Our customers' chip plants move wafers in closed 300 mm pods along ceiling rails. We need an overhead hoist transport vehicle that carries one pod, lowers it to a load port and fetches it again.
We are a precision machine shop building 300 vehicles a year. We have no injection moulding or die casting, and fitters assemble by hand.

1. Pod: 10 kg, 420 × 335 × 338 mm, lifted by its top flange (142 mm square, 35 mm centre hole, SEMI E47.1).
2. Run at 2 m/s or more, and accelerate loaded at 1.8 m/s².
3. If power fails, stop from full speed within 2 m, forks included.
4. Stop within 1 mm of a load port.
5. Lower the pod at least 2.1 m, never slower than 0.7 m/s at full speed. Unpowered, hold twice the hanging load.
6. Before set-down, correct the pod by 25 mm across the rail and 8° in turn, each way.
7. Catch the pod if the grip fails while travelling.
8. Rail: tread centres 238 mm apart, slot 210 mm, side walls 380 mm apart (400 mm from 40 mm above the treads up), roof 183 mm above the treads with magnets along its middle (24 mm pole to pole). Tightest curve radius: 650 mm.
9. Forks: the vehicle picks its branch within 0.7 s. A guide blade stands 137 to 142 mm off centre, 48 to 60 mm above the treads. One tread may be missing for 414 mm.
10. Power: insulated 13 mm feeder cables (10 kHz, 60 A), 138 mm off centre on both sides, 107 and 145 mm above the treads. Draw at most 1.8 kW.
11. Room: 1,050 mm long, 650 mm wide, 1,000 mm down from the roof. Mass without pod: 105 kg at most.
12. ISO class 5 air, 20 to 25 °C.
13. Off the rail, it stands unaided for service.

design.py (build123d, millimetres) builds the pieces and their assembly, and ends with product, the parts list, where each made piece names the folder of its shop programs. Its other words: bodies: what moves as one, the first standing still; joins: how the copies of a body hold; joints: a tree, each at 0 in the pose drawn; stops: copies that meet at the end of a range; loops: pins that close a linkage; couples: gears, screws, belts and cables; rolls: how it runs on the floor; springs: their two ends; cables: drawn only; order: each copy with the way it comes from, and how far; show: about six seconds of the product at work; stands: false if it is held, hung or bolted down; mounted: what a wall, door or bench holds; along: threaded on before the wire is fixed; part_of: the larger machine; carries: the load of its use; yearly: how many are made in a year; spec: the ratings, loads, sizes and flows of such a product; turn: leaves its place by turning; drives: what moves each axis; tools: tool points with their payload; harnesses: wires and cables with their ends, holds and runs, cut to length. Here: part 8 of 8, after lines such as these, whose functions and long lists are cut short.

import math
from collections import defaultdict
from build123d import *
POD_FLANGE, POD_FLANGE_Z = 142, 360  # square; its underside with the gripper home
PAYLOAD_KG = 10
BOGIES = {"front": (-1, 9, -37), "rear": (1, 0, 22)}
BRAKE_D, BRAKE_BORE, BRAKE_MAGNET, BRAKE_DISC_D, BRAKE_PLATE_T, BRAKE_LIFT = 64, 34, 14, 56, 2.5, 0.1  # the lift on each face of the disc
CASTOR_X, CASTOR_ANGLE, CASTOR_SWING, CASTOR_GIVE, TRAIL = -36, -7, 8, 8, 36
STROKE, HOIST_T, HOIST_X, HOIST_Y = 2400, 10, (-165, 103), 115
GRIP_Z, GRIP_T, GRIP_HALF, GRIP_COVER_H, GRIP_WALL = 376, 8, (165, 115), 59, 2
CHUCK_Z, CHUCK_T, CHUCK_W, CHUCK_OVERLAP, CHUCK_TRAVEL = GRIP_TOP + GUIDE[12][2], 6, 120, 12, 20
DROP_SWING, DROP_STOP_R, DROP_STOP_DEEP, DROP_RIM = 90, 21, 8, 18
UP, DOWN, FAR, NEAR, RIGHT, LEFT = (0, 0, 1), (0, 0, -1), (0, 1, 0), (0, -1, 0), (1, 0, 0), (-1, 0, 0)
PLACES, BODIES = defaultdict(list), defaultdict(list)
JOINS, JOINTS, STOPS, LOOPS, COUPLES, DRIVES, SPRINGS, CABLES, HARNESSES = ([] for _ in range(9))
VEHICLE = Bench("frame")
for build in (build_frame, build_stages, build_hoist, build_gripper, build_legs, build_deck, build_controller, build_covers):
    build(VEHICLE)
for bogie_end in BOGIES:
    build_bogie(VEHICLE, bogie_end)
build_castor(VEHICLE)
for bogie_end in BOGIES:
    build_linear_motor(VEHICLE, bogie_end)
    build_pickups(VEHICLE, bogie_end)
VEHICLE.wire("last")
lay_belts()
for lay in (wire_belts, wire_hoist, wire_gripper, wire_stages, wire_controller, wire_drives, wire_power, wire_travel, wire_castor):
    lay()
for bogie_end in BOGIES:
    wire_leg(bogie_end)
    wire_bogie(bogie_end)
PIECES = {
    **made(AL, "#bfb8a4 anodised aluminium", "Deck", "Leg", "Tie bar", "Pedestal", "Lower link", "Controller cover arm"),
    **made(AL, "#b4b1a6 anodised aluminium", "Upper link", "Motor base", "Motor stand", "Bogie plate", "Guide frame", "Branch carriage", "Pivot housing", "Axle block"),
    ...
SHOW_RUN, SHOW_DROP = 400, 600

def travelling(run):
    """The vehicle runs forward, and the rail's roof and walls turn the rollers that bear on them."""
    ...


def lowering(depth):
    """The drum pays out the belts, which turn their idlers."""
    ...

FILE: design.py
product = {
    "name": "Overhead hoist transport vehicle for 300 mm wafer pods",
    "yearly": 300,
    "pieces": PIECES,
    "bodies": dict(BODIES),
    "joins": JOINS,
    "joints": JOINTS,
    "stops": STOPS,
    "loops": LOOPS,
    "couples": COUPLES,
    "springs": SPRINGS,
    "drives": DRIVES,
    "tools": [{"on": "Gripper plate-1", "at": [0, 0, GRIP_Z], "payload_kg": PAYLOAD_KG}],
    "carries": [{"on": ["Chuck-1", "Chuck-2"], "newtons": 10 * PAYLOAD_KG}],
    # Supplies: the rail's feeders (10 kHz, 60 A) > four pickup coils > power board, 280 V DC 5.4 A > terminal block > contactor > drives;
    #   power board > converter, 24 V 6 A > relay board > contactor coil, interface, controller and axis boards.
    # Linear motors: travel drive, by the black leads; their Hall switches and thermal switch by the second lead of each. Encoder, pole sensors, braking resistor: travel drive.
    # Hoist motor, brake and encoder: hoist drive, by the loop under the deck. Shift and turn steppers with their home sensors: axis board.
    # Branch and drop guard motors, each with two end sensors, wheel brakes, scanner, look-down sensor, barcode reader, mark sensors and the hoist's
    #   slow-down and home sensors: interface board. Optical link, eight lines each way: controller board. Signal couplers: modem.
    # The supply floats. Green-yellow leads bond the bogies and the terminal block to screws of their own on the deck; the travel drive's earth runs in the
    #   DC link cable, and each motor's in its own cable. A brush on each bogie, with a lead to a screw under the plate, joins the frame to the earthed rail.
    # Grip motor and the gripper's four sensors: gripper board, fed from the axis board through the slip ring and the belts' conductors.
    # The hoist stops if that board's tilt sensor finds one belt slack or broken, or the hoist drive's torque finds all three slack.
    # The stop button drops both relays of the relay board, and with them the contactor and all 24 V motors; the brakes close without current.
    "harnesses": HARNESSES,
    "cables": CABLES,  # the three belts
    "order": VEHICLE.steps,
    # Each linear motor gives 70 N at 2.3 A without end, 110 N at 3.6 A for the 1.1 s up to 2 m/s, where the travel drive is capped, and 165 N at its peak.
    # Its magnets (0.24 T at the teeth) are the rail's, and lift 150 N of the 440 N on its bogie's wheels.
    "rolls": {"along": list(LEFT), "wheels": [[f"{end} wheel {k + 1}", f"Wheel tyre-{2 * n + k + 1}"] for n, end in enumerate(BOGIES) for k in range(2)]},
    "show": [{"move": {"rear swivel": -BOGIES["front"][1]}, "seconds": 0.3},
             {"move": {"front swivel": -BOGIES["front"][1], "rear swivel": 0, "castor.turn": -CASTOR_ANGLE,
                       "front branch": 90 - BOGIES["front"][2], "rear branch": -90 - BOGIES["rear"][2]}, "seconds": 0.6},
             {"move": travelling(SHOW_RUN), "seconds": 1.2},
             {"move": {"shift": 20, "grip": CHUCK_TRAVEL, **{f"{end} brake {k + 1}": BRAKE_LIFT for end in BOGIES for k in range(2)}}, "seconds": 0.9},
             {"move": lowering(SHOW_DROP), "seconds": 1},
             {"move": {"turn": 5}, "seconds": 0.3},
             {"move": {"grip": 0}, "seconds": 0.9},
             {"move": {"turn": 0}, "seconds": 0.3},
             {"move": {**lowering(0), "shift": 0}, "seconds": 1},
             {"move": {"front guard": DROP_SWING, "rear guard": DROP_SWING}, "seconds": 0.6}],
    "stands": False,
    "mounted": [f"Wheel tyre-{k + 1}" for k in range(4)],
    "part_of": "overhead rail transport system",
    "spec": {
        "grams": 80000,
        "wafer": 300, "volts": 280, "watts": 1500, "range_c": [20, 25],
        "mates": [["Chuck-1", "FOUP top flange", [0, 0, POD_FLANGE_Z], list(UP)]],
        "work": [{"drive": "drum", "by": "motor", "out": "lower", "travel": STROKE, "newtons": 140, "rated": 14000}],
    },
}
